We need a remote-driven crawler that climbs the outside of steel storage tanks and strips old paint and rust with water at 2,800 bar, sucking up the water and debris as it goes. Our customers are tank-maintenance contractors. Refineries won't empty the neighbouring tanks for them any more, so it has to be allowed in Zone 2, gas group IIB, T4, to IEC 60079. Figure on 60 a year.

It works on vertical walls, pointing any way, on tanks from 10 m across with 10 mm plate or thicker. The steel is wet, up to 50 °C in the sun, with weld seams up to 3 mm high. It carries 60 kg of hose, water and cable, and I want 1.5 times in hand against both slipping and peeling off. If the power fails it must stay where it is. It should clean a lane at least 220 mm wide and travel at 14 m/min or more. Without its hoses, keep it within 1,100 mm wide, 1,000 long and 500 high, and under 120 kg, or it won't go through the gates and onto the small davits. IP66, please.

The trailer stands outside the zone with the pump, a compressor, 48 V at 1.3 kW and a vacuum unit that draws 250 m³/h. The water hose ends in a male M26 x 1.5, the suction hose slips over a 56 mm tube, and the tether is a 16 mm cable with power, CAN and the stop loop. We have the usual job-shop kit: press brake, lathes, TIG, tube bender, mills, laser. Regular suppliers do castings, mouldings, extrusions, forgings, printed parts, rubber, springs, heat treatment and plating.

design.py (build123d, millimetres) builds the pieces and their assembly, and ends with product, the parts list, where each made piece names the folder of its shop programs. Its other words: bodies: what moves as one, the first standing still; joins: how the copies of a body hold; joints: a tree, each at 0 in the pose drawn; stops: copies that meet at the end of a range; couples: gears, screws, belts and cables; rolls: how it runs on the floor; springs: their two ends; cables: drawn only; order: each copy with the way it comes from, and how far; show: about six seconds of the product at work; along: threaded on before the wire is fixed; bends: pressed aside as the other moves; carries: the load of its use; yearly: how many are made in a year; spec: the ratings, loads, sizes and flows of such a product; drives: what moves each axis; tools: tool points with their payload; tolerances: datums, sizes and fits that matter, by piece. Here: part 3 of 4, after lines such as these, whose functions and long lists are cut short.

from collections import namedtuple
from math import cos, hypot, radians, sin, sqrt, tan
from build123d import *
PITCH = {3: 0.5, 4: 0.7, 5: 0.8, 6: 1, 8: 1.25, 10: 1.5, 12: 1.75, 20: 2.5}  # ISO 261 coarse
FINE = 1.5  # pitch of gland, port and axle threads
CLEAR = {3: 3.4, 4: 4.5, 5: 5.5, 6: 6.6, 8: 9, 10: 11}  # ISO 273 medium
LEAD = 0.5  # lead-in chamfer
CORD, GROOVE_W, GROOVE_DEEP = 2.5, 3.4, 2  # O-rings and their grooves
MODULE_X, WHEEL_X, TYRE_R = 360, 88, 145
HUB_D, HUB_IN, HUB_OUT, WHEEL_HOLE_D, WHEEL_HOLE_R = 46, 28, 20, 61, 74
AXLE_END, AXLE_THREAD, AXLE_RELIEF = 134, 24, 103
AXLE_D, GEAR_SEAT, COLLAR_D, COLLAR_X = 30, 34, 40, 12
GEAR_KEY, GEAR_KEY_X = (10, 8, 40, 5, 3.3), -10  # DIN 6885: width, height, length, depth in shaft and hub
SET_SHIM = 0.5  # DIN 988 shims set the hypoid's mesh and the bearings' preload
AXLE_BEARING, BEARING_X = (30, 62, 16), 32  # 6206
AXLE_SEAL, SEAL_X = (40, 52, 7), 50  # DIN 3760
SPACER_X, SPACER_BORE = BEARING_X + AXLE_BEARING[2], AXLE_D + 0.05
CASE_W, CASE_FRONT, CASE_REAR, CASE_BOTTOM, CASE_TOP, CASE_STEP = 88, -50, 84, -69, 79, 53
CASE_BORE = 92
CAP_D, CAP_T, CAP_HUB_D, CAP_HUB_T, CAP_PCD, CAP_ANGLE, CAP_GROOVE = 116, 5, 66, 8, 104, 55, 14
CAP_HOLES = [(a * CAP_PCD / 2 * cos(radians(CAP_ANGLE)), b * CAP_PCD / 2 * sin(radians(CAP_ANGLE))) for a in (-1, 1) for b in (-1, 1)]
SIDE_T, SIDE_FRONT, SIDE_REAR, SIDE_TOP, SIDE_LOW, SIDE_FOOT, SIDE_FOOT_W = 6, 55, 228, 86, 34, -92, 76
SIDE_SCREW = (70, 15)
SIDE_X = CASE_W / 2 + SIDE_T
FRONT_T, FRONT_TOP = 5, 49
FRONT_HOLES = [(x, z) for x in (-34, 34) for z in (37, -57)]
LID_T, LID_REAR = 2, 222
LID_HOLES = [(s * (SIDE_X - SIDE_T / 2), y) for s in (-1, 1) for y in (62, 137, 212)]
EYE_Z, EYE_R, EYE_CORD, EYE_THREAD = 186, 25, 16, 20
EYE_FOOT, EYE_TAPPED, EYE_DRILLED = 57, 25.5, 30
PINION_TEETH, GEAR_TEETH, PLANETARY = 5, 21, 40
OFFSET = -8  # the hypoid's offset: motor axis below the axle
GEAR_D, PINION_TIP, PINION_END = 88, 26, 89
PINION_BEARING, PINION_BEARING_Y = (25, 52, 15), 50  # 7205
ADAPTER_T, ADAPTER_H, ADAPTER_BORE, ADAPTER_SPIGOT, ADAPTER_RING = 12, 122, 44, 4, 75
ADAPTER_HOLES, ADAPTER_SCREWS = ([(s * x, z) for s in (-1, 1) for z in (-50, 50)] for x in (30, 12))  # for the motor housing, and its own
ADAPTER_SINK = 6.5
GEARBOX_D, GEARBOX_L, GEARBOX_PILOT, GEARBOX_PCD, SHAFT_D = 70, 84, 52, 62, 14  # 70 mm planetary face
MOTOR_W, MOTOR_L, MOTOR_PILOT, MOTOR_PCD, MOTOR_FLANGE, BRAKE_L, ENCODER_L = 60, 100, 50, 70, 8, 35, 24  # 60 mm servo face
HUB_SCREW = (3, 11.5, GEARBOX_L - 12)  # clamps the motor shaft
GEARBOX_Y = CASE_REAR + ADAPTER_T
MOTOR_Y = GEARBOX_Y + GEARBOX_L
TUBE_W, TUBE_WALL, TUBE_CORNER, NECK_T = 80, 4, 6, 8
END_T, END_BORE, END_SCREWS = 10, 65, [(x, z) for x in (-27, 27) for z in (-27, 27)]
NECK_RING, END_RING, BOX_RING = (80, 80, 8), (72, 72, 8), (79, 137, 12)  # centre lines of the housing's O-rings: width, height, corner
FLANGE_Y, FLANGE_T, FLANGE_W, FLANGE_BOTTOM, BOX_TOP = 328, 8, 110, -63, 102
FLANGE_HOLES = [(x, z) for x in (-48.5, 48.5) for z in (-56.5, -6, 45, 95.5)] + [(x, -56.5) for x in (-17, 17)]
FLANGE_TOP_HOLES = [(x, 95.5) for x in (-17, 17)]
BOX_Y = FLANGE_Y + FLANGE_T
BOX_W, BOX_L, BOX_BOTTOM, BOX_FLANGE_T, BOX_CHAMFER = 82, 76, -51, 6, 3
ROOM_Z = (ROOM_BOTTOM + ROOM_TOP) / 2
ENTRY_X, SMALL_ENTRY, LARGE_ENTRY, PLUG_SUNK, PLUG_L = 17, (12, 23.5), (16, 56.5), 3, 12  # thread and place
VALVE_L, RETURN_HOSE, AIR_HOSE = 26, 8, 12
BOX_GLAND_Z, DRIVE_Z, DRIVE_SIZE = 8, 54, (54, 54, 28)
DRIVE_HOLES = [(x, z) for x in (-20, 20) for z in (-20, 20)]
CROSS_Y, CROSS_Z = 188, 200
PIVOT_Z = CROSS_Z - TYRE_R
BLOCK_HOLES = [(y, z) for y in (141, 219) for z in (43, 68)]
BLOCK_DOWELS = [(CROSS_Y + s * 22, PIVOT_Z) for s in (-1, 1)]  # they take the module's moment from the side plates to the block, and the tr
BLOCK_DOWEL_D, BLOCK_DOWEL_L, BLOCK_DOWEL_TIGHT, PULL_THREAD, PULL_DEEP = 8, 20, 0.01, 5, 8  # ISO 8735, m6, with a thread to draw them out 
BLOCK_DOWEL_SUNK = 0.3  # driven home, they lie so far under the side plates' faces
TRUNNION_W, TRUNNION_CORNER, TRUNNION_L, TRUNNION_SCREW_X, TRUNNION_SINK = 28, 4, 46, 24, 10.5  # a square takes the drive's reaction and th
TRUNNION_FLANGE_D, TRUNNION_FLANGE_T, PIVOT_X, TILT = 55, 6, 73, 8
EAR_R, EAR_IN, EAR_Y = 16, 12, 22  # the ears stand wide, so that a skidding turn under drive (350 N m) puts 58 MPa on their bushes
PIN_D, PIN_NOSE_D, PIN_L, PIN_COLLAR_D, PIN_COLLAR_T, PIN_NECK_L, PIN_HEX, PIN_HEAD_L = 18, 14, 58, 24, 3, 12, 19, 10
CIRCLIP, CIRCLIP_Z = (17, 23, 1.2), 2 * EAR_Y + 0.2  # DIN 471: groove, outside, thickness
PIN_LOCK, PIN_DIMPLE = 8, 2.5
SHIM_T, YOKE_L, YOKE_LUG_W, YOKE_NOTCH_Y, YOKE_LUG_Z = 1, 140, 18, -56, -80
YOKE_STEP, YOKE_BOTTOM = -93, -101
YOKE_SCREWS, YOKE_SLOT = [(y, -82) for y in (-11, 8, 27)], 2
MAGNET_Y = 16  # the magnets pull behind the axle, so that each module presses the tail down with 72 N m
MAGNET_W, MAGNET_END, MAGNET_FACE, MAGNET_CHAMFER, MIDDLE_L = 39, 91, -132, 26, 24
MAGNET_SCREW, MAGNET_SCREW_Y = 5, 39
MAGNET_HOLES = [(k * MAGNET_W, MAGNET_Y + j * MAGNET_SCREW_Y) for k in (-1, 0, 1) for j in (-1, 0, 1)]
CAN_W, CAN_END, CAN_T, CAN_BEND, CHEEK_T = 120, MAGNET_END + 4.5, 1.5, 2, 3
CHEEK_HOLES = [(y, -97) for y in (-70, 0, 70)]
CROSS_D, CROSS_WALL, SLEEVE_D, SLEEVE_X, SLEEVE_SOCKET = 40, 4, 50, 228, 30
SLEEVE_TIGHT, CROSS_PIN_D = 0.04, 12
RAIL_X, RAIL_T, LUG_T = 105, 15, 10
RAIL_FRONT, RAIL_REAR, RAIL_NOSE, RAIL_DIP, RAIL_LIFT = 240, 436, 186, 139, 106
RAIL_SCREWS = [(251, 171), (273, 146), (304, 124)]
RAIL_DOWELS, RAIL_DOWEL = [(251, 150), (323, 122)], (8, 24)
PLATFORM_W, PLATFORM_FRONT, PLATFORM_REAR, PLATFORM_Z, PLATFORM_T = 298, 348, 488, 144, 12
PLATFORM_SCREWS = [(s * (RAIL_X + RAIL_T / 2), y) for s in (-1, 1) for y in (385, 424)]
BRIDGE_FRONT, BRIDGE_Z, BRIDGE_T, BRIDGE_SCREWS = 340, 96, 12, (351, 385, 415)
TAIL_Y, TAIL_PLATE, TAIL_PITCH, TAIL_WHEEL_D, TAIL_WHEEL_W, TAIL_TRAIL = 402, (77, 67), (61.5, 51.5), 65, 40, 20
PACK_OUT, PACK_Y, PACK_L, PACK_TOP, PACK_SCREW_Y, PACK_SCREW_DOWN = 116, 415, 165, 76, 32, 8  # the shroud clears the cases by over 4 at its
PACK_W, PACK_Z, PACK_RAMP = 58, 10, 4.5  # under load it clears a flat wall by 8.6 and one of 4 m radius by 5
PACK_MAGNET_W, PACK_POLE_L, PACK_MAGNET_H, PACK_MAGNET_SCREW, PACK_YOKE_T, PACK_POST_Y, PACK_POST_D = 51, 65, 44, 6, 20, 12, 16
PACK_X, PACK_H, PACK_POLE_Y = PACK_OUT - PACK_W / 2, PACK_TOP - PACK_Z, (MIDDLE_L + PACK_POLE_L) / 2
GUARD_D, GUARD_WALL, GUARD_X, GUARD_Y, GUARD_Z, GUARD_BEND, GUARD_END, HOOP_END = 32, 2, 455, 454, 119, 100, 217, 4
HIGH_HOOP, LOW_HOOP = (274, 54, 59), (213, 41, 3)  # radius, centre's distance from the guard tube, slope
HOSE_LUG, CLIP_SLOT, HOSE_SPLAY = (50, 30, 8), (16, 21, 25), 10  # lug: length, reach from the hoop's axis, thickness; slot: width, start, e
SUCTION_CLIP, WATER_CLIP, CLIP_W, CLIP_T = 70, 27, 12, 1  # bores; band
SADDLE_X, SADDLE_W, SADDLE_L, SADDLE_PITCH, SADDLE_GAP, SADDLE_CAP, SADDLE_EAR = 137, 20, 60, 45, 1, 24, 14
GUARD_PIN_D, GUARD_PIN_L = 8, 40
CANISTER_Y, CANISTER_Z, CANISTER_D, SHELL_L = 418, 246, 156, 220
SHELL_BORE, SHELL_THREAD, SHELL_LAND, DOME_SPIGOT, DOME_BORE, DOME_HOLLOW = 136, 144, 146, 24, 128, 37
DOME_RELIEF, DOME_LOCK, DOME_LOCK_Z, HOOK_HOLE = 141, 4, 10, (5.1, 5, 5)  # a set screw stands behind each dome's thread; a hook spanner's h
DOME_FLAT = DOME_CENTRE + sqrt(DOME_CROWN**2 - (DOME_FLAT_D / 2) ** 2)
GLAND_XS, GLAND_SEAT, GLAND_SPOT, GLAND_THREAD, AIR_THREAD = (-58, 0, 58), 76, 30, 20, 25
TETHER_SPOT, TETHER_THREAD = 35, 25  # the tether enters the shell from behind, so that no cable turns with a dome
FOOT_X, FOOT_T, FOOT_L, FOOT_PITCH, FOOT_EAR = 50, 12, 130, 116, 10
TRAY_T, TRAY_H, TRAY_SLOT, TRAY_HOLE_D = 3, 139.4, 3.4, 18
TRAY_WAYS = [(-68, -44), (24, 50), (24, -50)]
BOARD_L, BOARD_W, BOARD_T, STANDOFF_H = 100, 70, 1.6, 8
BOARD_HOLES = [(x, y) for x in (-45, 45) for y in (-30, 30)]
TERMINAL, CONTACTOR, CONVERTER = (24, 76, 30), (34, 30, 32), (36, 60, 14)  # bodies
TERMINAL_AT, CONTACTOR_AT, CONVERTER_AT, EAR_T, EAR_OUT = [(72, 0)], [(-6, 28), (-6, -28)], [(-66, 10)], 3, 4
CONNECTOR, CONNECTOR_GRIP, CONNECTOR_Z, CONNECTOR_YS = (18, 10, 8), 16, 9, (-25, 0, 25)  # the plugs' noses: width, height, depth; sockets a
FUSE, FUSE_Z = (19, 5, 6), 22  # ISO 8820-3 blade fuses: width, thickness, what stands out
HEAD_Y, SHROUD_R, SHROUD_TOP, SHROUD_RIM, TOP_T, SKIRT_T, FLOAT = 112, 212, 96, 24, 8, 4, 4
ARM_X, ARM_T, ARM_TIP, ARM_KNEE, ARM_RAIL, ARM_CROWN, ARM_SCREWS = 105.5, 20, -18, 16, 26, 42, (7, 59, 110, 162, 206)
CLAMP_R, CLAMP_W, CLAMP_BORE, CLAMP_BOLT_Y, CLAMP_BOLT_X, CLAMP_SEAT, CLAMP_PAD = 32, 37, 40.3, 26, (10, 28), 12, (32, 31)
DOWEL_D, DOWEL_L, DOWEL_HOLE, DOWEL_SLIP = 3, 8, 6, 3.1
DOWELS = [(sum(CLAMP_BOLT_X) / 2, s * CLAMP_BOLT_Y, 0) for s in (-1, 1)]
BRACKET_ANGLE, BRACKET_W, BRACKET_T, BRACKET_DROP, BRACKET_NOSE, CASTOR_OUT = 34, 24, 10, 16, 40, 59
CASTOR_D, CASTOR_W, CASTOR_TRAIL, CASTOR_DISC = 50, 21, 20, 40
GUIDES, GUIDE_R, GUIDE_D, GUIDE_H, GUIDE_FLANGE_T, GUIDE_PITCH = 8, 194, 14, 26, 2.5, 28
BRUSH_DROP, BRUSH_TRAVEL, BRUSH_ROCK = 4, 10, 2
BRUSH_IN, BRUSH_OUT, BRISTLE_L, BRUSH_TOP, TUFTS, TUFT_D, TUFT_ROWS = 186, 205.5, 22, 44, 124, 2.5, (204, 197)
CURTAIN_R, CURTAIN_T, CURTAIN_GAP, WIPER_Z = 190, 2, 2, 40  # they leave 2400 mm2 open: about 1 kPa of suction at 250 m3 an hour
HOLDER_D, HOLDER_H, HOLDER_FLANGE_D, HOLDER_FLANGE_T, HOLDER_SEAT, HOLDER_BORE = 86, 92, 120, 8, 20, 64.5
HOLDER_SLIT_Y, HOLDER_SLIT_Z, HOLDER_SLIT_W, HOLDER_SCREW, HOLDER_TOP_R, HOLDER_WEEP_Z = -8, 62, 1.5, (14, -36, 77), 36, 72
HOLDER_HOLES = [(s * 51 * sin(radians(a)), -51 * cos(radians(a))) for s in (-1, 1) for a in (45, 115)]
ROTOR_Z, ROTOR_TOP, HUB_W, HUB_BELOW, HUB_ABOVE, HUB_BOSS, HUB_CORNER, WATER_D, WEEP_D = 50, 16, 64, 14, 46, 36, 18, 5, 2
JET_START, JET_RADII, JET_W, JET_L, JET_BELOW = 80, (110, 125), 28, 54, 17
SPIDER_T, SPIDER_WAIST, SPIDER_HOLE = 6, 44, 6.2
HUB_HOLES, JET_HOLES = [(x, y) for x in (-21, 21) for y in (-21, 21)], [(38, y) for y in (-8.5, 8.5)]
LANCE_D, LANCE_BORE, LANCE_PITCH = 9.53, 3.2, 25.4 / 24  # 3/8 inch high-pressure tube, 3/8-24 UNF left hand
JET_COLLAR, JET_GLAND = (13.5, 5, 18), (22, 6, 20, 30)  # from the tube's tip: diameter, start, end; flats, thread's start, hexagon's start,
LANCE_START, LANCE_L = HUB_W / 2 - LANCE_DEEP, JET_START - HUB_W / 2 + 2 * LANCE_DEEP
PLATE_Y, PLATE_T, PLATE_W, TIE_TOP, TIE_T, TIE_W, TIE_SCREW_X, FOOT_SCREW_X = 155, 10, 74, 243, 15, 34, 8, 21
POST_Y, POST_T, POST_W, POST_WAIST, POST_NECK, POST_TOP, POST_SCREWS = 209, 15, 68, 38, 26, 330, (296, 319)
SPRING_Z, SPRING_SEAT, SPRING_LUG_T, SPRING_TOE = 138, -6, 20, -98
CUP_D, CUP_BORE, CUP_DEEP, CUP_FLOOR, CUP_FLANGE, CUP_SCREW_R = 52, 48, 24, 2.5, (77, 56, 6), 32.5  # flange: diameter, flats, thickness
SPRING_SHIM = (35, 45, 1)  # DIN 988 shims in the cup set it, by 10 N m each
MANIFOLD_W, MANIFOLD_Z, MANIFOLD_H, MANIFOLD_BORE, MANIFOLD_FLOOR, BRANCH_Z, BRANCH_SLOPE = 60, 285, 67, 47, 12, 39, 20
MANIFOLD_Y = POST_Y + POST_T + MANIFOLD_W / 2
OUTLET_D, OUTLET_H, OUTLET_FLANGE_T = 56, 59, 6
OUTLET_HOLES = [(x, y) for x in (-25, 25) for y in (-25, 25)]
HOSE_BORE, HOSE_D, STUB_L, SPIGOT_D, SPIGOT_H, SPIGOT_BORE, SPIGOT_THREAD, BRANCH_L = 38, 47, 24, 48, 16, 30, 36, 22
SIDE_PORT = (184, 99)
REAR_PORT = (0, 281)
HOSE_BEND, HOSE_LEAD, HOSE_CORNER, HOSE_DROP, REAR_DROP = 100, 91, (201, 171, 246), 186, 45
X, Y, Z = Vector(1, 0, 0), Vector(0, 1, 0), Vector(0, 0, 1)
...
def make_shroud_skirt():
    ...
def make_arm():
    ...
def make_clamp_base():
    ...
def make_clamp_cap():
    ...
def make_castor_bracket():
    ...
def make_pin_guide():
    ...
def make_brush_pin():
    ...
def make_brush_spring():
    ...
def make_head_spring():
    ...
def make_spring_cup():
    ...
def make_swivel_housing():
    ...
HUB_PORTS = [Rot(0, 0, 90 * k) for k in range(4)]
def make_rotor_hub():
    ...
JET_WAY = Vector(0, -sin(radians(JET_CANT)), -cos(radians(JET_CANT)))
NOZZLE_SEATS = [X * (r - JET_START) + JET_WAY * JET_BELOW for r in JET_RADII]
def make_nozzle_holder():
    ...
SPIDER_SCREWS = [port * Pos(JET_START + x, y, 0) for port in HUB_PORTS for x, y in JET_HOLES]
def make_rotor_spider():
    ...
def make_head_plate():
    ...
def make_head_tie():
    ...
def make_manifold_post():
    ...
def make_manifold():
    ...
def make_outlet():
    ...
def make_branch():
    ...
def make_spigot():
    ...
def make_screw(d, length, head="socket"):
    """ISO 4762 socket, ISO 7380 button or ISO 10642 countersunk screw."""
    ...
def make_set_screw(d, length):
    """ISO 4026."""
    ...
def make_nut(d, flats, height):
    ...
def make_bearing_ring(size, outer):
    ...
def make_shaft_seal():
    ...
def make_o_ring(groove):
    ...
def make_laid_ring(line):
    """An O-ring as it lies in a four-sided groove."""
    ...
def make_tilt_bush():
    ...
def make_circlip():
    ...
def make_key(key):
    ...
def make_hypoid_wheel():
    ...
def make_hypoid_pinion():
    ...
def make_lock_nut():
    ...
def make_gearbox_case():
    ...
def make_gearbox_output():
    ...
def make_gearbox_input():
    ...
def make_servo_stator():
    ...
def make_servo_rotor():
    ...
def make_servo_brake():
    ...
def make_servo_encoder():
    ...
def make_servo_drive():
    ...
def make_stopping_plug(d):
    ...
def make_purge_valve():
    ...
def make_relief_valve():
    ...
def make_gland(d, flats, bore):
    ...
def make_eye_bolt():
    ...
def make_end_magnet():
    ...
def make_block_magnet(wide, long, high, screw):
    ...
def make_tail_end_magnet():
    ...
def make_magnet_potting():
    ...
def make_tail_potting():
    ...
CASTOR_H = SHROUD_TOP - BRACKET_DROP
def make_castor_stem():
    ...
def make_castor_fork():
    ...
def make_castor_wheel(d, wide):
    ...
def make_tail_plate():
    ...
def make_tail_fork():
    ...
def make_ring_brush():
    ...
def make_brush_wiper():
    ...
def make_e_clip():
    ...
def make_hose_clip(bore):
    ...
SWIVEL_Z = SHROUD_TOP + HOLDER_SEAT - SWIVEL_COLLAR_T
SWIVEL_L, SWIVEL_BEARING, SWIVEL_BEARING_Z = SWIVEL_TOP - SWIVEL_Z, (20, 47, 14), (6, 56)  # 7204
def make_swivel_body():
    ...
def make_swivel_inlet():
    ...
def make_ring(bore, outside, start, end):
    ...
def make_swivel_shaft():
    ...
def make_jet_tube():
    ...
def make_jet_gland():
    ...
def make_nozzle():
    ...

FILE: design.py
def make_dowel(d, length):
    with BuildPart() as pin:
        Cylinder(d / 2, length, align=UP)
    return pin.part


def make_block_dowel():
    with BuildPart() as pin:
        Cylinder((BLOCK_DOWEL_D + BLOCK_DOWEL_TIGHT) / 2, BLOCK_DOWEL_L, align=DOWN)
        chamfer(pin.edges().group_by(Axis.Z)[0], LEAD)
        tapped([(0, 0, 0)], Z, PULL_THREAD, PULL_DEEP)
    return pin.part


BRANCH_WAY = Vector(cos(radians(BRANCH_SLOPE)), 0, -sin(radians(BRANCH_SLOPE)))
BRANCH_ROOT = Vector(MANIFOLD_W / 2, MANIFOLD_Y, MANIFOLD_Z + BRANCH_Z)


def make_hose(corners, port):
    """A suction hose from the manifold down to a spigot on the shroud, about its lower end."""
    foot = Vector(*port, SHROUD_TOP + SPIGOT_H)
    with BuildPart() as hose:
        with BuildLine() as path:
            FilletPolyline(*[Vector(p) - foot for p in corners], (0, 0, 0), radius=HOSE_BEND)
        tube_along(path.wire(), HOSE_D, HOSE_BORE)
    return hose.part

def make_side_hose(s):
    corners = [BRANCH_ROOT + BRANCH_WAY * BRANCH_L, BRANCH_ROOT + BRANCH_WAY * (BRANCH_L + HOSE_LEAD), HOSE_CORNER, (*SIDE_PORT, HOSE_DROP)]
    return make_hose([(s * x, y, z) for x, y, z in corners], (s * SIDE_PORT[0], SIDE_PORT[1]))


def make_rear_hose():
    top = MANIFOLD_Z - SPIGOT_H
    return make_hose([(0, MANIFOLD_Y, top), (0, MANIFOLD_Y, top - REAR_DROP), (*REAR_PORT, SHROUD_TOP + SPIGOT_H + REAR_DROP)], REAR_PORT)


def make_eared_unit(size, ways):
    wide, long, high = size
    with BuildPart() as unit:
        slab(Z, oblong(-wide / 2, wide / 2, -long / 2 - 2 * EAR_OUT, long / 2 + 2 * EAR_OUT, 3), 0, EAR_T)
        Box(wide, long, high - 3, align=UP)
        with GridLocations(0, long / ways, 1, ways):
            Box(wide / 2, long / ways - 2, high, align=UP)  # terminals
        drilled([(0, s * (long / 2 + EAR_OUT), EAR_T) for s in (-1, 1)], Z, CLEAR[3], EAR_T)
    return unit.part


def connector_nose(y, z, tight=0):
    """One bevelled corner keys it."""
    wide, high = (size + tight for size in CONNECTOR[:2])
    return oblong(y - wide / 2, y + wide / 2, z - high / 2, z + high / 2)[:3] + [(y - wide / 2 + 3, z + high / 2), (y - wide / 2, z + high / 2 - 3)]


def make_terminal_block():
    face, (wide, thick, proud) = TERMINAL[0] / 2, FUSE
    with BuildPart() as block:
        add(make_eared_unit(TERMINAL, 8))
        for y in CONNECTOR_YS:
            slab(X, connector_nose(y, CONNECTOR_Z), face - CONNECTOR[2], face, CUT)
            slab(X, oblong(y - wide / 2, y + wide / 2, FUSE_Z - thick / 2, FUSE_Z + thick / 2), face, face + proud)
    return block.part


def make_cable_plug():
    wide, high, deep = CONNECTOR
    with BuildPart() as plug:
        slab(X, connector_nose(0, 0, 0.04), -deep, 0)
        slab(X, oblong(-wide / 2 - 2, wide / 2 + 2, -high / 2 - 1.5, high / 2 + 1.5, 2), 0, CONNECTOR_GRIP)
    return plug.part


def make_grommet():
    r, half = TRAY_HOLE_D / 2, TRAY_T / 2
    with BuildPart() as grommet:  # its coned lip is pushed through the hole
        turned([(r - 3, half + 2), (r + 2.5, half + 2, 1.5), (r + 2.5, half), (r, half), (r, -half), (r + 0.8, -half), (r - 1, -half - 3), (r - 3, -half - 3)])
    return grommet.part


def make_standoff():
    with BuildPart() as standoff:
        hexagon(5.5, 0, STANDOFF_H)
        Cylinder(1.5, 5, align=DOWN)
        drilled([(0, 0, STANDOFF_H)], Z, 3, 6)
    return standoff.part


# ================================================================ places of the copies
SIDES, HANDS = (-1, 1), ("left", "right")
MODULES = [Pos(s * MODULE_X, 0, TYRE_R) for s in SIDES]
CROSS_AT, GUARD_AT, CANISTER_AT = Pos(0, CROSS_Y, CROSS_Z), Pos(0, GUARD_Y, GUARD_Z), Pos(0, CANISTER_Y, CANISTER_Z)
CLAMP_AT = [CROSS_AT * Rot(0, 0, 90 - 90 * s) * Pos(ARM_X, 0, 0) for s in SIDES]
CASTOR_AT = [Pos((SHROUD_AT * b * Pos(0, CASTOR_OUT, -BRACKET_DROP)).position) * Rot(0, 0, 180) for b in BRACKET_AT]
TAIL_AT, ROTOR_AT, SWIVEL_AT, MANIFOLD_AT = Pos(0, TAIL_Y, BRIDGE_Z), Pos(0, HEAD_Y, ROTOR_Z), Pos(0, HEAD_Y, SWIVEL_Z), Pos(0, MANIFOLD_Y, MANIFOLD_Z)
JET_AT = [ROTOR_AT * port * Pos(JET_START, 0, 0) for port in HUB_PORTS]
LANCE_TIPS = [ROTOR_AT * port * tip for port in HUB_PORTS for tip in (at(X * LANCE_START, X), at(X * (LANCE_START + LANCE_L), -X))]
PACK_AT = [Pos(s * PACK_X, PACK_Y, PACK_TOP - PACK_YOKE_T) * Rot(0, 0, 90 - 90 * s) for s in SIDES]
PIVOTS = [[Vector(s * (MODULE_X + way * PIVOT_X), CROSS_Y, CROSS_Z) for s in SIDES] for way in (-1, 1)]  # working and spare
BOARD_AT = CANISTER_AT * at((0, -TRAY_T / 2 - STANDOFF_H, 0), -Y)
HERE, CAN_AT = Location(), Pos(0, MAGNET_Y, 0)
HOSE_LUG_AT = [GUARD_AT * Rot(HIGH_HOOP[2], 0, 0) * Pos(0, HIGH_HOOP[1], 0) * Rot(0, 0, a) * Pos(0, HIGH_HOOP[0], 0) * Rot(180 - HIGH_HOOP[2], 0, 0) for a in (HOSE_SPLAY, -HOSE_SPLAY)]  # z points from the hoop to the wall
CLIP_AT = [p * at((0, -CLIP_W / 2, HOSE_LUG[1] + bore / 2), Y) for p, bore in zip(HOSE_LUG_AT, (SUCTION_CLIP, WATER_CLIP))]
SET_SCREWS = {"Pin lock screw": (PIN_LOCK, 16), "Dome lock screw": (DOME_LOCK, 6)}  # thread and length; set with sealing threadlocker


def motor_axis(y):
    return at((0, y, OFFSET), Y, Z)


def on_tray(spots):
    return [CANISTER_AT * at((x, TRAY_T / 2, z), Y) for x, z in spots]


def under_shroud(points):
    return [SHROUD_AT * at((*p, -TOP_T), -Z) for p in points]


IN_MODULE = {
    "Reducer housing": [HERE], "Axle": [at((0, 0, 0), X, Z)], "Hypoid wheel": [at((0, 0, 0), X, Z)], "Gear key": [Pos(GEAR_KEY_X, 0, GEAR_SEAT / 2 - GEAR_KEY[3])],
    "Axle bearing inner": [at(X * s * BEARING_X, X * s) for s in SIDES], "Axle bearing outer": [at(X * s * BEARING_X, X * s) for s in SIDES],
    "Axle shim": [at(X * s * (BEARING_X + AXLE_BEARING[2]), X * s) for s in SIDES], "Pinion shim": [motor_axis(PINION_BEARING_Y - SET_SHIM), motor_axis(PINION_BEARING_Y + 2 * PINION_BEARING[2])],
    "Side plate": [Pos(-SIDE_X, 0, 0), Pos(CASE_W / 2, 0, 0)], "Side screw": [at((s * SIDE_X, *SIDE_SCREW), X * s) for s in SIDES],
    "Bearing cap": [at(X * s * SIDE_X, X * s) for s in SIDES], "Axle seal": [at(X * s * SEAL_X, X * s) for s in SIDES],
    "Cap O-ring": [at(X * s * (SIDE_X - CAP_GROOVE + GROOVE_W / 2), X * s) for s in SIDES], "Cap screw": [at((s * (SIDE_X + CAP_T), *p), X * s) for s in SIDES for p in CAP_HOLES],
    "Wheel spacer": [at(X * s * SPACER_X, X * s) for s in SIDES], "Wheel": [at(X * s * WHEEL_X, X * s, Z) for s in SIDES],
    "Tyre": [at(X * s * WHEEL_X, -X, Z) for s in SIDES], "Wheel nut": [at(X * s * (WHEEL_X + HUB_OUT), X * s) for s in SIDES],
    "Hypoid pinion": [motor_axis(0)], "Pinion lock nut": [motor_axis(PINION_BEARING_Y + 2 * PINION_BEARING[2])],
    "Pinion bearing inner": [motor_axis(PINION_BEARING_Y + k * PINION_BEARING[2]) for k in (0, 1)], "Pinion bearing outer": [motor_axis(PINION_BEARING_Y + k * PINION_BEARING[2]) for k in (0, 1)],
    "Gearbox adapter": [at((0, CASE_REAR, OFFSET), Y)], "Adapter O-ring": [motor_axis(CASE_REAR + GROOVE_DEEP - CORD / 2)],
    "Adapter screw": [at((x, GEARBOX_Y - ADAPTER_SINK, OFFSET + z), Y) for x, z in ADAPTER_SCREWS],
    "Gearbox case": [motor_axis(GEARBOX_Y)], "Gearbox output": [motor_axis(GEARBOX_Y)], "Gearbox input": [motor_axis(GEARBOX_Y)],
    "Gearbox screw": [at((x, CASE_REAR + 6, OFFSET + z), -Y) for x, z in square(GEARBOX_PCD)],
    "Servo stator": [motor_axis(MOTOR_Y)], "Servo rotor": [motor_axis(MOTOR_Y)], "Servo brake": [motor_axis(MOTOR_Y + MOTOR_L)], "Servo encoder": [motor_axis(MOTOR_Y + MOTOR_L + BRAKE_L)],
    "Hub screw": [motor_axis(GEARBOX_Y) * at(HUB_SCREW, X)], "Motor screw": [at((x, MOTOR_Y + MOTOR_FLANGE, OFFSET + z), Y) for x, z in square(MOTOR_PCD)],
    "Neck O-ring": [motor_axis(GEARBOX_Y - GROOVE_DEEP + CORD / 2)], "Neck flange": [at((0, GEARBOX_Y, OFFSET), Y)], "Motor tube": [motor_axis(GEARBOX_Y + NECK_T)],
    "Neck screw": [at((x, GEARBOX_Y + NECK_T, OFFSET + z), Y) for x, z in ADAPTER_HOLES], "Tube end": [motor_axis(FLANGE_Y - END_T)], "Tube O-ring": [motor_axis(FLANGE_Y - GROOVE_DEEP + CORD / 2)],
    "Box flange": [Pos(0, FLANGE_Y, 0)], "Flange screw": [at((x, BOX_Y, OFFSET + z), Y) for x, z in END_SCREWS],
    "Box O-ring": [at((0, BOX_Y + GROOVE_DEEP - CORD / 2, ROOM_Z), -Y)], "Drive box": [Pos(0, BOX_Y, 0)],
    "Box screw": [at((x, BOX_Y + BOX_FLANGE_T, z), Y) for x, z in FLANGE_HOLES], "Box top screw": [at((x, FLANGE_Y, z), -Y) for x, z in FLANGE_TOP_HOLES], "Servo drive": [at((0, BOX_Y, DRIVE_Z), Y)],
    "Drive screw": [at((x, BOX_Y + EAR_T + 1, DRIVE_Z + z), Y) for x, z in DRIVE_HOLES], "Box gland": [at((0, BOX_Y + BOX_L, BOX_GLAND_Z), Y)],
    "Small stopping plug": [Pos(s * ENTRY_X, BOX_Y + SMALL_ENTRY[1], BOX_TOP - PLUG_SUNK) for s in SIDES],
    **{name: [Pos(s * ENTRY_X, BOX_Y + LARGE_ENTRY[1], BOX_TOP - PLUG_SUNK)] for s, name in zip(SIDES, ("Purge valve", "Relief valve"))},
    "Trunnion block": [Pos(0, CROSS_Y, PIVOT_Z)], "Block screw": [at((s * SIDE_X, *p), X * s) for s in SIDES for p in BLOCK_HOLES],
    "Block dowel": [at((s * (SIDE_X - BLOCK_DOWEL_SUNK), *p), X * s) for s in SIDES for p in BLOCK_DOWELS],
    "Trunnion": [at((s * SIDE_X, CROSS_Y, PIVOT_Z), X * s, Z * -s) for s in SIDES], "Tilt bush": [at((s * PIVOT_X, CROSS_Y + k * EAR_IN, PIVOT_Z), Y * k) for s in SIDES for k in SIDES],
    "Trunnion screw": [Pos(s * TRUNNION_SCREW_X, CROSS_Y, SIDE_TOP - TRUNNION_SINK) for s in SIDES],
    "Lid": [Pos(0, SIDE_FRONT, SIDE_TOP)], "Lid screw": [Pos(*p, SIDE_TOP + LID_T) for p in LID_HOLES],
    "Front plate": [Pos(0, CASE_FRONT, 0)], "Front screw": [at((x, CASE_FRONT - FRONT_T, z), -Y) for x, z in FRONT_HOLES], "Eye bolt": [Pos(0, 0, EYE_Z)], "Eye nut": [Pos(0, 0, CASE_TOP)],
    "Magnet yoke": [HERE], "Magnet shim": [Pos(0, 0, CASE_BOTTOM - SHIM_T)], "Yoke screw": [at((s * SIDE_X, *p), X * s) for s in SIDES for p in YOKE_SCREWS],
    "Middle magnet": [Pos(k * MAGNET_W, MAGNET_Y, YOKE_BOTTOM) for k in (-1, 0, 1)], "End magnet": [Pos(k * MAGNET_W, MAGNET_Y, 0) * Rot(0, 0, a) for a in (0, 180) for k in (-1, 0, 1)],
    "Magnet screw": [at((*p, MAGNET_FACE), -Z) for p in MAGNET_HOLES], "Magnet potting": [CAN_AT], "Magnet cover": [CAN_AT], "Magnet cheek": [CAN_AT * Rot(0, 0, a) * Pos(CAN_W / 2, 0, 0) for a in (180, 0)],
    "Cheek screw": [CAN_AT * at((s * (CAN_W / 2 + CHEEK_T), *p), X * s) for s in SIDES for p in CHEEK_HOLES],
}
ON_FRAME = {
    "Cross tube": [CROSS_AT * at((0, 0, 0), X, Z)], "Fork sleeve": [CROSS_AT * at(X * s * SLEEVE_X, X * s, -Z) for s in SIDES],
    "Sleeve pin": [CROSS_AT * Pos(s * (SLEEVE_X + SLEEVE_SOCKET / 2), 0, -SLEEVE_D / 2) for s in SIDES],
    "Rail lug": [CROSS_AT * Pos(x, 0, 0) for x in (-RAIL_X, RAIL_X - LUG_T)], "Spring lug": [CROSS_AT], "Tilt pin": [at(p + Y * EAR_Y, Y, -Z) for row in PIVOTS for p in row],
    "Pin circlip": [at(p + Y * (EAR_Y - CIRCLIP_Z), -Y, -Z) for row in PIVOTS for p in row], "Pin lock screw": [at(p - Z * (PIN_D / 2 - PIN_DIMPLE + SET_SCREWS["Pin lock screw"][1]), -Z) for p in PIVOTS[0]],
    "Rail": [Pos(x, RAIL_FRONT, BRIDGE_Z) for x in (-RAIL_X - RAIL_T, RAIL_X)], "Rail screw": [at((s * (RAIL_X + RAIL_T), *p), X * s) for s in SIDES for p in RAIL_SCREWS],
    "Rail dowel": [at((s * (RAIL_X + RAIL_T - RAIL_DOWEL[1]), *p), X * s) for s in SIDES for p in RAIL_DOWELS],
    "Platform": [Pos(0, CANISTER_Y, PLATFORM_Z)], "Platform screw": [Pos(*p, PLATFORM_Z + PLATFORM_T) for p in PLATFORM_SCREWS],
    "Castor bridge": [TAIL_AT], "Bridge screw": [at((s * (RAIL_X + RAIL_T), y, BRIDGE_Z + BRIDGE_T / 2), X * s) for s in SIDES for y in BRIDGE_SCREWS],
    "Tail castor plate": [TAIL_AT], "Tail castor fork": [TAIL_AT], "Tail castor wheel": [at((0, TAIL_Y + TAIL_TRAIL, TAIL_WHEEL_D / 2), X)], "Tail castor screw": [TAIL_AT * at((*p, -3), -Z) for p in TAIL_SCREWS],
    "Tail magnet case": [p * Pos(0, 0, PACK_YOKE_T - PACK_H) for p in PACK_AT], "Tail yoke": PACK_AT, "Tail middle magnet": PACK_AT,
    "Tail end magnet": [p * Rot(0, 0, a) for p in PACK_AT for a in (180, 0)], "Tail potting": PACK_AT,
    "Tail magnet screw": [p * at((0, k * PACK_POLE_Y, -PACK_MAGNET_H), -Z) for p in PACK_AT for k in (-1, 0, 1)],
    "Case screw": [p * at((PACK_W / 2, k * PACK_SCREW_Y, PACK_YOKE_T - PACK_SCREW_DOWN), X) for p in PACK_AT for k in SIDES],
    "Magnet post": [Pos(*p, PACK_TOP) for p in PACK_POSTS], "Post screw": [Pos(*p, BRIDGE_Z + BRIDGE_T) for p in PACK_POSTS],
    "Guard tube": [GUARD_AT], "High hoop": [GUARD_AT * Rot(HIGH_HOOP[2], 0, 0)], "Low hoop": [GUARD_AT * Rot(LOW_HOOP[2], 0, 0)],
    "Suction lug": HOSE_LUG_AT[:1], "Water lug": HOSE_LUG_AT[1:], "Suction clip": CLIP_AT[:1], "Water clip": CLIP_AT[1:],
    "Guard saddle": [GUARD_AT * Pos(s * SADDLE_X, 0, 0) for s in SIDES], "Guard cap": [GUARD_AT * Pos(s * SADDLE_X, 0, 0) * Rot(180, 0, 0) for s in SIDES],
    "Guard screw": [Pos(*p, PLATFORM_Z + PLATFORM_T) for p in SADDLE_SCREWS], "Guard pin": [GUARD_AT * Pos(s * SADDLE_X, 0, -(GUARD_PIN_L + SADDLE_GAP) / 2) for s in SIDES],
    "Canister shell": [CANISTER_AT * at((0, 0, 0), X, Z)], "Canister foot": [CANISTER_AT * Pos(s * FOOT_X, 0, 0) for s in SIDES], "Foot screw": [at((*p, PLATFORM_Z), -Z) for p in FOOT_SCREWS],
    "Dome": [CANISTER_AT * at(-X * SHELL_L / 2, -X)], "Entry dome": [CANISTER_AT * at(X * SHELL_L / 2, X)], "Dome O-ring": [CANISTER_AT * at(X * s * (SHELL_L / 2 - 6 + GROOVE_W / 2), X) for s in SIDES],
    "Tether gland": [CANISTER_AT * at(Y * GLAND_SEAT, Y)], "Canister gland": [CANISTER_AT * at((x, GLAND_SEAT, 0), Y) for x in GLAND_XS if x],
    "Blanked gland": [CANISTER_AT * at((x, -GLAND_SEAT, 0), -Y) for x in GLAND_XS], "Purge inlet": [CANISTER_AT * at(X * (SHELL_L / 2 + DOME_FLAT), X)],
    "Dome lock screw": [CANISTER_AT * at((s * (SHELL_L / 2 - DOME_LOCK_Z), DOME_RELIEF / 2 + SET_SCREWS["Dome lock screw"][1], 0), Y) for s in SIDES],
    "Tray": [CANISTER_AT], "Grommet": [CANISTER_AT * at((x, 0, z), Y) for x, z in TRAY_WAYS], "Controller board": [BOARD_AT], "Standoff": [BOARD_AT * Pos(*p, -STANDOFF_H) for p in BOARD_HOLES], "Board screw": [BOARD_AT * Pos(*p, BOARD_T) for p in BOARD_HOLES],
    "Cable plug": [p * Pos(TERMINAL[0] / 2, y, CONNECTOR_Z) for p in on_tray(TERMINAL_AT) for y in CONNECTOR_YS],
    "Terminal block": on_tray(TERMINAL_AT), "Contactor": on_tray(CONTACTOR_AT), "Converter": on_tray(CONVERTER_AT), "Tray screw": [p * Pos(0, 0, EAR_T) for p in on_tray(TRAY_SCREWS)],
}
ON_HEAD = {
    "Shroud top": [SHROUD_AT], "Shroud skirt": [Pos(0, HEAD_Y, SHROUD_RIM)], "Arm": [CROSS_AT * Pos(s * (ARM_X + ARM_T / 2), 0, 0) for s in SIDES], "Arm screw": under_shroud(ARM_HOLES + UPRIGHT_HOLES),
    "Clamp base": CLAMP_AT, "Clamp cap": CLAMP_AT, "Grease plug": [c * Pos(CLAMP_W / 2, 0, CLAMP_PAD[1]) for c in CLAMP_AT],
    "Clamp dowel": [c * Pos(x, y, -DOWEL_L / 2) for c in CLAMP_AT for x, y, _ in DOWELS],
    "Long clamp screw": [c * Pos(CLAMP_BOLT_X[0], s * CLAMP_BOLT_Y, CLAMP_SEAT) for c in CLAMP_AT for s in SIDES],
    "Short clamp screw": [c * Pos(CLAMP_BOLT_X[1], s * CLAMP_BOLT_Y, CLAMP_SEAT) for c in CLAMP_AT for s in SIDES],
    "Castor bracket": [SHROUD_AT * b for b in BRACKET_AT], "Bracket screw": [SHROUD_AT * b * Pos(0, 0, BRACKET_T) for b in BRACKET_SCREWS], "Castor stem": CASTOR_AT,
    "Pin guide": [SHROUD_AT * g for g in GUIDE_AT], "Guide screw": [SHROUD_AT * g * Pos(0, 0, GUIDE_FLANGE_T) for g in GUIDE_SCREWS], "Brush spring": [Pos(0, HEAD_Y, BRUSH_TOP) * g for g in GUIDE_AT],
    "Swivel housing": [SHROUD_AT], "Housing screw": [SHROUD_AT * Pos(*p, HOLDER_FLANGE_T) for p in HOLDER_HOLES], "Pinch screw": [SHROUD_AT * at(HOLDER_SCREW, X)],
    "Swivel body": [SWIVEL_AT], "Swivel inlet": [SWIVEL_AT], "Swivel seal": [SWIVEL_AT], "Swivel backup disc": [SWIVEL_AT], "Swivel brake sleeve": [SWIVEL_AT],
    "Swivel bearing outer": [SWIVEL_AT * Pos(0, 0, z) for z in SWIVEL_BEARING_Z],
    "Head plate": [Pos(0, PLATE_Y, SHROUD_TOP)], "Manifold post": [Pos(0, POST_Y, SHROUD_TOP)], "Head tie": [Pos(0, PLATE_Y + PLATE_T, TIE_TOP - TIE_T / 2)],
    "Front tie screw": [at((s * TIE_SCREW_X, PLATE_Y, TIE_TOP - TIE_T / 2), -Y) for s in SIDES], "Rear tie screw": [at((s * TIE_SCREW_X, POST_Y + POST_T, TIE_TOP - TIE_T / 2), Y) for s in SIDES],
    "Head spring": [at((0, CROSS_Y + SPRING_SEAT, SPRING_Z), Y)], "Spring cup": [at((0, POST_Y + POST_T, SPRING_Z), Y)], "Spring shim": [at((0, POST_Y + POST_T + CUP_DEEP, SPRING_Z), -Y)],
    "Cup screw": [at((0, POST_Y + POST_T + CUP_FLANGE[2], SPRING_Z + s * CUP_SCREW_R), Y) for s in SIDES],
    "Manifold": [MANIFOLD_AT], "Manifold screw": [at((s * POST_WAIST / 2, POST_Y + POST_T / 2, z), X * s) for s in SIDES for z in POST_SCREWS],
    "Outlet": [MANIFOLD_AT * Pos(0, 0, MANIFOLD_H)], "Outlet screw": [MANIFOLD_AT * Pos(*p, MANIFOLD_H + OUTLET_FLANGE_T) for p in OUTLET_HOLES],
    "Branch": [MANIFOLD_AT * Rot(0, 0, a) * Pos(MANIFOLD_W / 2, 0, BRANCH_Z) * Rot(0, 90 + BRANCH_SLOPE, 0) for a in (180, 0)],
    "Spigot": [SHROUD_AT * Pos(*p, 0) for p in PORTS] + [MANIFOLD_AT * Rot(180, 0, 0)],
    **{name: [SHROUD_AT * Pos(*p, SPIGOT_H)] for name, p in zip(("Left hose", "Right hose", "Rear hose"), PORTS)},
}
ON_BRUSH = {**{name: [Pos(0, HEAD_Y, 0)] for name in ("Ring brush", "Brush curtain", "Brush wiper")},
            "Brush pin": [Pos(0, HEAD_Y, BRUSH_TOP) * g for g in GUIDE_AT], "Pin clip": [SHROUD_AT * g * Pos(0, 0, GUIDE_H + BRUSH_DROP) for g in GUIDE_AT]}
ON_ROTOR = {"Swivel shaft": [SWIVEL_AT], "Swivel bearing inner": ON_HEAD["Swivel bearing outer"], "Rotor hub": [ROTOR_AT], "Jet tube": LANCE_TIPS[::2], "Jet collar": LANCE_TIPS, "Jet gland": LANCE_TIPS,
            "Nozzle holder": JET_AT, "Nozzle": [j * at(seat, JET_WAY) for j in JET_AT for seat in NOZZLE_SEATS], "Rotor spider": [ROTOR_AT * Pos(0, 0, ROTOR_TOP)],
            "Spider screw": [ROTOR_AT * Pos(0, 0, ROTOR_TOP + SPIDER_T) * p for p in [Pos(*hole, 0) for hole in HUB_HOLES] + SPIDER_SCREWS]}
PLACES = {**{name: [m * p for m in MODULES for p in spots] for name, spots in IN_MODULE.items()}, **ON_FRAME, **ON_HEAD, **ON_BRUSH, **ON_ROTOR,
          "Castor fork": CASTOR_AT, "Castor wheel": [c * at((0, CASTOR_TRAIL, CASTOR_D / 2 - CASTOR_H), X) for c in CASTOR_AT]}

SCREWS = {  # thread, length, head; all are set with threadlocker, as are wheel nuts, brush pins and castor stems
    "Side screw": (6, 16, "button"), "Cap screw": (6, 20, "socket"), "Gearbox screw": (5, 16, "socket"), "Motor screw": (5, 16, "socket"), "Neck screw": (6, 35, "socket"), "Box screw": (4, 12, "socket"), "Adapter screw": (6, 16, "socket"),
    "Hub screw": (4, 12, "socket"), "Drive screw": (3, 8, "socket"), "Block screw": (5, 16, "button"), "Trunnion screw": (10, 30, "socket"), "Lid screw": (3, 8, "button"), "Front screw": (4, 12, "sunk"), "Yoke screw": (8, 20, "socket"),
    "Cheek screw": (3, 8, "sunk"), "Rail screw": (10, 25, "button"), "Platform screw": (6, 25, "sunk"), "Bridge screw": (6, 25, "button"), "Tail castor screw": (6, 12, "button"), "Case screw": (4, 12, "sunk"),
    "Post screw": (8, 40, "socket"), "Guard screw": (6, 55, "sunk"), "Foot screw": (6, 25, "socket"), "Board screw": (3, 6, "socket"), "Tray screw": (3, 6, "socket"), "Arm screw": (6, 20, "socket"),
    "Grease plug": (6, 8, "button"), "Long clamp screw": (5, 45, "socket"), "Short clamp screw": (5, 25, "socket"), "Bracket screw": (4, 16, "sunk"), "Guide screw": (3, 10, "button"),
    "Housing screw": (6, 16, "button"), "Cup screw": (6, 20, "socket"), "Pinch screw": (6, 30, "socket"), "Front tie screw": (4, 20, "sunk"), "Rear tie screw": (4, 25, "sunk"), "Manifold screw": (4, 16, "sunk"), "Outlet screw": (3, 12, "sunk"),
    "Flange screw": (5, 16, "socket"), "Box top screw": (4, 16, "sunk"), "Magnet screw": (MAGNET_SCREW, 40, "sunk"), "Tail magnet screw": (PACK_MAGNET_SCREW, 55, "sunk"), "Spider screw": (5, 12, "socket"),
}


def placed(name, piece=None):
    piece = piece or (make_screw(*SCREWS[name]) if name in SCREWS else make_set_screw(*SET_SCREWS[name]))
    return [place * piece for place in PLACES[name]]


if __name__ == "__main__":
    assembly = Compound(children=[
        *placed("Reducer housing", make_reducer_housing()),  # Reducer housing
        *placed("Axle", make_axle()),  # Axle
        *placed("Hypoid wheel", make_hypoid_wheel()),  # Hypoid wheel
        *placed("Gear key", make_key(GEAR_KEY)),  # Gear key
        *placed("Axle bearing inner", make_bearing_ring(AXLE_BEARING, False)),  # Axle bearing inner

        *placed("Axle bearing outer", make_bearing_ring(AXLE_BEARING, True)),  # Axle bearing outer
        *placed("Axle shim", make_ring(50, AXLE_BEARING[1] - 0.1, 0, SET_SHIM)),  # Axle shim
        *placed("Side plate", make_side_plate()),  # Side plate
        *placed("Side screw"),  # Side screw
        *placed("Bearing cap", make_bearing_cap()),  # Bearing cap
        *placed("Axle seal", make_shaft_seal()),  # Axle seal
        *placed("Cap O-ring", make_o_ring(CASE_BORE - 2 * GROOVE_DEEP)),  # Cap O-ring
        *placed("Cap screw"),  # Cap screw
        *placed("Wheel spacer", make_wheel_spacer()),  # Wheel spacer
        *placed("Wheel", make_wheel()),  # Wheel
        *placed("Tyre", make_tyre()),  # Tyre
        *placed("Wheel nut", make_nut(AXLE_THREAD, 36, 12)),  # Wheel nut
        *placed("Hypoid pinion", make_hypoid_pinion()),  # Hypoid pinion
        *placed("Pinion lock nut", make_lock_nut()),  # Pinion lock nut
        *placed("Pinion bearing inner", make_bearing_ring(PINION_BEARING, False)),  # Pinion bearing inner
        *placed("Pinion bearing outer", make_bearing_ring(PINION_BEARING, True)),  # Pinion bearing outer
        *placed("Pinion shim", make_ring(42, PINION_BEARING[1] - 0.1, 0, SET_SHIM)),  # Pinion shim
        *placed("Gearbox adapter", make_gearbox_adapter()),  # Gearbox adapter
        *placed("Adapter O-ring", make_o_ring(ADAPTER_RING + 1)),  # Adapter O-ring
        *placed("Adapter screw"),  # Adapter screw
        *placed("Gearbox case", make_gearbox_case()),  # Gearbox case
        *placed("Gearbox output", make_gearbox_output()),  # Gearbox output
        *placed("Gearbox input", make_gearbox_input()),  # Gearbox input
        *placed("Gearbox screw"),  # Gearbox screw
        *placed("Servo stator", make_servo_stator()),  # Servo stator
        *placed("Servo rotor", make_servo_rotor()),  # Servo rotor
        *placed("Servo brake", make_servo_brake()),  # Servo brake
        *placed("Servo encoder", make_servo_encoder()),  # Servo encoder
        *placed("Motor screw"),  # Motor screw
        *placed("Hub screw"),  # Hub screw
        *placed("Neck O-ring", make_laid_ring(NECK_RING)),  # Neck O-ring
        *placed("Neck flange", make_neck_flange()),  # Neck flange
        *placed("Motor tube", make_motor_tube()),  # Motor tube
        *placed("Neck screw"),  # Neck screw
        *placed("Tube end", make_tube_end()),  # Tube end
        *placed("Tube O-ring", make_laid_ring(END_RING)),  # Tube O-ring
        *placed("Box flange", make_box_flange()),  # Box flange
        *placed("Flange screw"),  # Flange screw
        *placed("Box O-ring", make_laid_ring(BOX_RING)),  # Box O-ring
        *placed("Drive box", make_drive_box()),  # Drive box
        *placed("Box screw"),  # Box screw
        *placed("Box top screw"),  # Box top screw
        *placed("Servo drive", make_servo_drive()),  # Servo drive
        *placed("Drive screw"),  # Drive screw
        *placed("Box gland", make_gland(GLAND_THREAD, 24, 12.5)),  # Box gland
        *placed("Small stopping plug", make_stopping_plug(SMALL_ENTRY[0])),  # Small stopping plug
        *placed("Purge valve", make_purge_valve()),  # Purge valve
        *placed("Relief valve", make_relief_valve()),  # Relief valve
        *placed("Trunnion block", make_trunnion_block()),  # Trunnion block
        *placed("Block screw"),  # Block screw
        *placed("Block dowel", make_block_dowel()),  # Block dowel
        *placed("Trunnion", make_trunnion()),  # Trunnion
        *placed("Tilt bush", make_tilt_bush()),  # Tilt bush
        *placed("Trunnion screw"),  # Trunnion screw
        *placed("Lid", make_lid()),  # Lid
        *placed("Lid screw"),  # Lid screw
        *placed("Front plate", make_front_plate()),  # Front plate
        *placed("Front screw"),  # Front screw
        *placed("Eye bolt", make_eye_bolt()),  # Eye bolt
        *placed("Eye nut", make_nut(EYE_THREAD, 30, 18)),  # Eye nut
        *placed("Magnet yoke", make_magnet_yoke()),  # Magnet yoke
        *placed("Magnet shim", make_magnet_shim()),  # Magnet shim
        *placed("Yoke screw"),  # Yoke screw
        *placed("Middle magnet", make_block_magnet(MAGNET_W, MIDDLE_L, YOKE_BOTTOM - MAGNET_FACE, MAGNET_SCREW)),  # Middle magnet
        *placed("End magnet", make_end_magnet()),  # End magnet
        *placed("Magnet screw"),  # Magnet screw
        *placed("Magnet potting", make_magnet_potting()),  # Magnet potting
        *placed("Magnet cover", make_magnet_cover()),  # Magnet cover
        *placed("Magnet cheek", make_magnet_cheek()),  # Magnet cheek
        *placed("Cheek screw"),  # Cheek screw
        *placed("Cross tube", make_cross_tube()),  # Cross tube
        *placed("Fork sleeve", make_fork_sleeve()),  # Fork sleeve
        *placed("Sleeve pin", make_dowel(CROSS_PIN_D, SLEEVE_D)),  # Sleeve pin
        *placed("Rail lug", make_rail_lug()),  # Rail lug
        *placed("Spring lug", make_spring_lug()),  # Spring lug
        *placed("Tilt pin", make_tilt_pin()),  # Tilt pin
        *placed("Pin circlip", make_circlip()),  # Pin circlip
        *placed("Pin lock screw"),  # Pin lock screw
        *placed("Rail", make_rail()),  # Rail
        *placed("Rail screw"),  # Rail screw
        *placed("Rail dowel", make_dowel(*RAIL_DOWEL)),  # Rail dowel
        *placed("Platform", make_platform()),  # Platform
        *placed("Platform screw"),  # Platform screw
        *placed("Castor bridge", make_castor_bridge()),  # Castor bridge
        *placed("Bridge screw"),  # Bridge screw
        *placed("Tail castor plate", make_tail_plate()),  # Tail castor plate
        *placed("Tail castor fork", make_tail_fork()),  # Tail castor fork
        *placed("Tail castor wheel", make_castor_wheel(TAIL_WHEEL_D, TAIL_WHEEL_W)),  # Tail castor wheel
        *placed("Tail castor screw"),  # Tail castor screw
        *placed("Tail magnet case", make_tail_magnet_case()),  # Tail magnet case
        *placed("Tail yoke", make_tail_yoke()),  # Tail yoke
        *placed("Tail middle magnet", make_block_magnet(PACK_MAGNET_W, MIDDLE_L, PACK_MAGNET_H, PACK_MAGNET_SCREW)),  # Tail middle magnet
        *placed("Tail end magnet", make_tail_end_magnet()),  # Tail end magnet
        *placed("Tail magnet screw"),  # Tail magnet screw
        *placed("Tail potting", make_tail_potting()),  # Tail potting
        *placed("Case screw"),  # Case screw
        *placed("Magnet post", make_magnet_post()),  # Magnet post
        *placed("Post screw"),  # Post screw
        *placed("Guard tube", make_guard_tube()),  # Guard tube
        *placed("High hoop", make_high_hoop()),  # High hoop
        *placed("Low hoop", make_low_hoop()),  # Low hoop
        *placed("Suction lug", make_suction_lug()),  # Suction lug
        *placed("Water lug", make_water_lug()),  # Water lug
        *placed("Suction clip", make_hose_clip(SUCTION_CLIP)),  # Suction clip
        *placed("Water clip", make_hose_clip(WATER_CLIP)),  # Water clip
        *placed("Guard saddle", make_guard_saddle()),  # Guard saddle
        *placed("Guard cap", make_guard_cap()),  # Guard cap
        *placed("Guard screw"),  # Guard screw
        *placed("Guard pin", make_dowel(GUARD_PIN_D, GUARD_PIN_L)),  # Guard pin
        *placed("Canister shell", make_canister_shell()),  # Canister shell
        *placed("Canister foot", make_canister_foot()),  # Canister foot
        *placed("Foot screw"),  # Foot screw
        *placed("Dome", make_dome()),  # Dome
        *placed("Entry dome", make_entry_dome()),  # Entry dome
        *placed("Dome O-ring", make_o_ring(SHELL_LAND - 2 * GROOVE_DEEP)),  # Dome O-ring
        *placed("Tether gland", make_gland(TETHER_THREAD, 29, 16.5)),  # Tether gland
        *placed("Canister gland", make_gland(GLAND_THREAD, 24, 12.5)),  # Canister gland
        *placed("Blanked gland", make_gland(GLAND_THREAD, 24, 0)),  # Blanked gland
        *placed("Purge inlet", make_gland(AIR_THREAD, 29, AIR_HOSE + 0.5)),  # Purge inlet
        *placed("Dome lock screw"),  # Dome lock screw
        *placed("Tray", make_tray()),  # Tray
        *placed("Grommet", make_grommet()),  # Grommet
        *placed("Controller board", make_controller_board()),  # Controller board
        *placed("Standoff", make_standoff()),  # Standoff
        *placed("Board screw"),  # Board screw
        *placed("Terminal block", make_terminal_block()),  # Terminal block
        *placed("Cable plug", make_cable_plug()),  # Cable plug
        *placed("Contactor", make_eared_unit(CONTACTOR, 3)),  # Contactor
        *placed("Converter", make_eared_unit(CONVERTER, 4)),  # Converter
        *placed("Tray screw"),  # Tray screw
        *placed("Shroud top", make_shroud_top()),  # Shroud top
        *placed("Shroud skirt", make_shroud_skirt()),  # Shroud skirt
        *placed("Arm", make_arm()),  # Arm
        *placed("Arm screw"),  # Arm screw
        *placed("Clamp base", make_clamp_base()),  # Clamp base
        *placed("Clamp cap", make_clamp_cap()),  # Clamp cap
        *placed("Clamp dowel", make_dowel(DOWEL_D, DOWEL_L)),  # Clamp dowel
        *placed("Grease plug"),  # Grease plug
        *placed("Long clamp screw"),  # Long clamp screw
        *placed("Short clamp screw"),  # Short clamp screw
        *placed("Castor bracket", make_castor_bracket()),  # Castor bracket
        *placed("Bracket screw"),  # Bracket screw
        *placed("Castor stem", make_castor_stem()),  # Castor stem
        *placed("Pin guide", make_pin_guide()),  # Pin guide
        *placed("Guide screw"),  # Guide screw
        *placed("Brush spring", make_brush_spring()),  # Brush spring
        *placed("Swivel housing", make_swivel_housing()),  # Swivel housing
        *placed("Housing screw"),  # Housing screw
        *placed("Pinch screw"),  # Pinch screw
        *placed("Swivel body", make_swivel_body()),  # Swivel body
        *placed("Swivel inlet", make_swivel_inlet()),  # Swivel inlet
        *placed("Swivel seal", make_ring(8.6, 13.3, 86, 91.5)),  # Swivel seal
        *placed("Swivel backup disc", make_ring(9.1, 28, 80, 86)),  # Swivel backup disc
        *placed("Swivel brake sleeve", make_ring(39, SWIVEL_BEARING[1], 22, 54)),  # Swivel brake sleeve
        *placed("Swivel bearing outer", make_bearing_ring(SWIVEL_BEARING, True)),  # Swivel bearing outer
        *placed("Head plate", make_head_plate()),  # Head plate
        *placed("Manifold post", make_manifold_post()),  # Manifold post
        *placed("Head tie", make_head_tie()),  # Head tie
        *placed("Front tie screw"),  # Front tie screw
        *placed("Rear tie screw"),  # Rear tie screw
        *placed("Head spring", make_head_spring()),  # Head spring
        *placed("Spring cup", make_spring_cup()),  # Spring cup
        *placed("Spring shim", make_ring(*SPRING_SHIM[:2], 0, SPRING_SHIM[2])),  # Spring shim
        *placed("Cup screw"),  # Cup screw
        *placed("Manifold", make_manifold()),  # Manifold
        *placed("Manifold screw"),  # Manifold screw
        *placed("Outlet", make_outlet()),  # Outlet
        *placed("Outlet screw"),  # Outlet screw
        *placed("Branch", make_branch()),  # Branch
        *placed("Spigot", make_spigot()),  # Spigot
        *placed("Left hose", make_side_hose(-1)),  # Left hose
        *placed("Right hose", make_side_hose(1)),  # Right hose
        *placed("Rear hose", make_rear_hose()),  # Rear hose
        *placed("Ring brush", make_ring_brush()),  # Ring brush
        *placed("Brush curtain", make_ring(2 * CURTAIN_R, 2 * (CURTAIN_R + CURTAIN_T), CURTAIN_GAP, BRISTLE_L)),  # Brush curtain
        *placed("Brush wiper", make_brush_wiper()),  # Brush wiper
        *placed("Brush pin", make_brush_pin()),  # Brush pin
        *placed("Pin clip", make_e_clip()),  # Pin clip
        *placed("Swivel shaft", make_swivel_shaft()),  # Swivel shaft
        *placed("Swivel bearing inner", make_bearing_ring(SWIVEL_BEARING, False)),  # Swivel bearing inner
        *placed("Rotor hub", make_rotor_hub()),  # Rotor hub
        *placed("Jet tube", make_jet_tube()),  # Jet tube
        *placed("Jet collar", make_ring(LANCE_D, *JET_COLLAR)),  # Jet collar
        *placed("Jet gland", make_jet_gland()),  # Jet gland
        *placed("Nozzle holder", make_nozzle_holder()),  # Nozzle holder
        *placed("Rotor spider", make_rotor_spider()),  # Rotor spider
        *placed("Spider screw"),  # Spider screw
        *placed("Nozzle", make_nozzle()),  # Nozzle
        *placed("Castor fork", make_castor_fork()),  # Castor fork
        *placed("Castor wheel", make_castor_wheel(CASTOR_D, CASTOR_W)),  # Castor wheel
    ])


# ================================================================ product
def copies(*names):
    return [f"{name}-{k + 1}" for name in names for k in range(len(PLACES[name]))]


def share(name, k, parts=2):
    """The copies of a piece that belong to one module, side or corner."""
    count = len(PLACES[name]) // parts
    return copies(name)[k * count:(k + 1) * count]


def thread(male, d, pitch, start, end):
    return {"male": male, "d": d, "pitch": pitch, "from": list(start), "to": list(end)}


def along_z(male, d, pitch, z0, z1, x=0, y=0):
    return thread(male, d, pitch, (x, y, z0), (x, y, z1))


def bought(name, material, grams, finish=None, threads=None, **more):
    return {"bought": name, "material": material, "finish": finish or material, "grams": grams, **({"threads": threads} if threads else {}), **more}


AL, SHEET, STAINLESS, HARD, STEEL = "aluminium 6061-T6", "aluminium 5052-H32", "stainless steel 304", "stainless steel 420", "mild steel S235"
SPRING = "stainless spring steel 301"
TOUGH, PRESSURE = "stainless steel 15-5PH", ["Rotor hub", "Nozzle holder"]
MADE = {
    AL: ["Wheel", "Reducer housing", "Bearing cap", "Side plate", "Front plate", "Lid", "Gearbox adapter", "Neck flange", "Motor tube", "Tube end", "Box flange", "Drive box", "Trunnion block", "Rail", "Platform",
         "Castor bridge", "Tail magnet case", "Magnet post", "Guard saddle", "Guard cap", "Canister shell", "Canister foot", "Dome", "Entry dome", "Arm", "Clamp base", "Clamp cap", "Castor bracket",
         "Pin guide", "Head plate", "Head tie", "Manifold post", "Manifold", "Outlet", "Branch", "Spigot"],
    SHEET: ["Shroud top", "Shroud skirt", "Tray"],
    STAINLESS: ["Spring cup", "Rotor spider", "Magnet shim", "Magnet cover", "Magnet cheek", "Cross tube", "Rail lug", "Spring lug", "Guard tube", "High hoop", "Low hoop", "Suction lug", "Water lug",
                "Brush pin", "Swivel housing"],
    SPRING: ["Brush spring", "Head spring"],
    HARD: ["Axle", "Wheel spacer", "Trunnion", "Tilt pin", "Fork sleeve"], TOUGH: PRESSURE, STEEL: ["Magnet yoke", "Tail yoke"],
    "rubber NR": ["Tyre"], "FR4": ["Controller board"],
}
LOOKS = {"aluminium": "aluminium", "stainless": "stainless steel", "mild": "nickel-plated", "rubber": "black rubber", "FR4": "green"}
THREADS = {  # where made pieces screw together
    "Axle": [along_z(True, AXLE_THREAD, FINE, s * (AXLE_RELIEF + 3), s * AXLE_END) for s in SIDES],
    "Canister shell": [along_z(False, SHELL_THREAD, 2, s * (SHELL_L / 2 - 8), s * (SHELL_L / 2 - 26)) for s in SIDES],
    "Dome": [along_z(True, SHELL_THREAD, 2, -12, -DOME_SPIGOT)], "Entry dome": [along_z(True, SHELL_THREAD, 2, -12, -DOME_SPIGOT)],
    "Spigot": [along_z(True, SPIGOT_THREAD, FINE, -2 * FINE, -TOP_T)], "Shroud top": [along_z(False, SPIGOT_THREAD, FINE, 0, -TOP_T, *p) for p in PORTS], "Manifold": [along_z(False, SPIGOT_THREAD, FINE, 0, MANIFOLD_FLOOR)],
    "Reducer housing": [along_z(False, EYE_THREAD, PITCH[EYE_THREAD], CASE_TOP, CASE_TOP - EYE_TAPPED)], "Brush pin": [along_z(True, 4, PITCH[4], -1.5, -10)],
}
SERVO = "brushless servo motor 60 mm, 48 V 600 W, 3000 rpm, 1.9 N m, with 24 V brake 2 N m, 17-bit encoder and thermistor"
GEARBOX, HYPOID_SET = f"planetary gearbox 70 mm, {PLANETARY}:1, 60 N m", f"hypoid reducer gear set, {PINION_TEETH} and {GEAR_TEETH} teeth, mean module 2.7, offset 8 mm, case-hardened and lapped, 200 N m"
SWIVEL, CASTOR, TAIL_CASTOR = "ultra-high-pressure rotary swivel 3000 bar, 1500 rpm, with eddy-current brake", "swivel castor 50 x 21, stem M10, 40 kg", "heavy-duty stainless swivel castor 65 x 40, plate 77 x 67, 500 kg"
BEARING_6206, BEARING_7205 = "ball bearing 6206-2RS 30 x 62 x 16", "angular contact ball bearing 7205 25 x 52 x 15"
HOSE, MAGNET = "antistatic polyurethane suction hose 38 x 47", "neodymium"
BRUSH, RESIN = "ring brush 411 x 372, aluminium back, antistatic nylon tufts, trim 22, with rubber curtain and wiper lip", "two-part epoxy potting compound"
GLAND = [along_z(True, GLAND_THREAD, FINE, 0, -8)]
BOUGHT = {
    "Hypoid wheel": bought(HYPOID_SET, "steel", 760), "Hypoid pinion": bought(HYPOID_SET, "steel", 200, threads=[along_z(True, PINION_BEARING[0], FINE, PINION_END - 9, PINION_END)]),
    "Pinion lock nut": bought("self-locking bearing nut KMK 5, M25 x 1.5", "steel", 35, threads=[along_z(False, PINION_BEARING[0], FINE, 0, 9)]),
    "Axle shim": bought("shim ring DIN988 50 x 62 x 0.5", "steel", 4), "Pinion shim": bought("shim ring DIN988 42 x 52 x 0.5", "steel", 3),
    "Axle bearing inner": bought(BEARING_6206, "steel", 70), "Axle bearing outer": bought(BEARING_6206, "steel", 130),
    "Pinion bearing inner": bought(BEARING_7205, "steel", 45), "Pinion bearing outer": bought(BEARING_7205, "steel", 85),
    "Axle seal": bought("rotary shaft seal 40 x 52 x 7, type AS, FKM", "rubber FKM", 15, "black rubber"),
    "Cap O-ring": bought("O-ring 88 x 2.5 NBR", "rubber NBR", 2, "black rubber"), "Adapter O-ring": bought("O-ring 76 x 2.5 NBR", "rubber NBR", 2, "black rubber"),
    "Neck O-ring": bought("O-ring 95 x 2.5 NBR", "rubber NBR", 2, "black rubber"), "Tube O-ring": bought("O-ring 85 x 2.5 NBR", "rubber NBR", 2, "black rubber"),
    "Box O-ring": bought("O-ring 128 x 2.5 NBR", "rubber NBR", 3, "black rubber"), "Dome O-ring": bought("O-ring 142 x 2.5 NBR", "rubber NBR", 3, "black rubber"),
    "Gear key": bought("parallel key DIN6885 A 10 x 8 x 40", "steel", 24), "Pin circlip": bought("circlip DIN471 18 x 1.2, stainless", SPRING, 1, "stainless steel"),
    "Tilt bush": bought("flanged self-lubricating bush 18 x 22 x 11, hard bronze with graphite plugs", "phosphor bronze", 13, "bronze"),
    "Guard pin": {"bought": f"ISO2338 {GUARD_PIN_D}x{GUARD_PIN_L}", "finish": "stainless steel"}, "Clamp dowel": {"bought": f"ISO2338 {DOWEL_D}x{DOWEL_L}", "finish": "stainless steel"},
    "Sleeve pin": {"bought": f"ISO2338 {CROSS_PIN_D}x{SLEEVE_D}", "finish": "stainless steel"}, "Rail dowel": {"bought": "ISO2338 {}x{}".format(*RAIL_DOWEL), "finish": "stainless steel"},
    "Block dowel": bought(f"hardened pull dowel pin ISO8735 {BLOCK_DOWEL_D} m6 x {BLOCK_DOWEL_L}, with air flat, stainless", HARD, 6, "stainless steel", [along_z(False, PULL_THREAD, PITCH[PULL_THREAD], 0, -PULL_DEEP)]),
    "Spring shim": bought("shim ring DIN988 35 x 45 x 1, stainless", SPRING, 5, "stainless steel"),
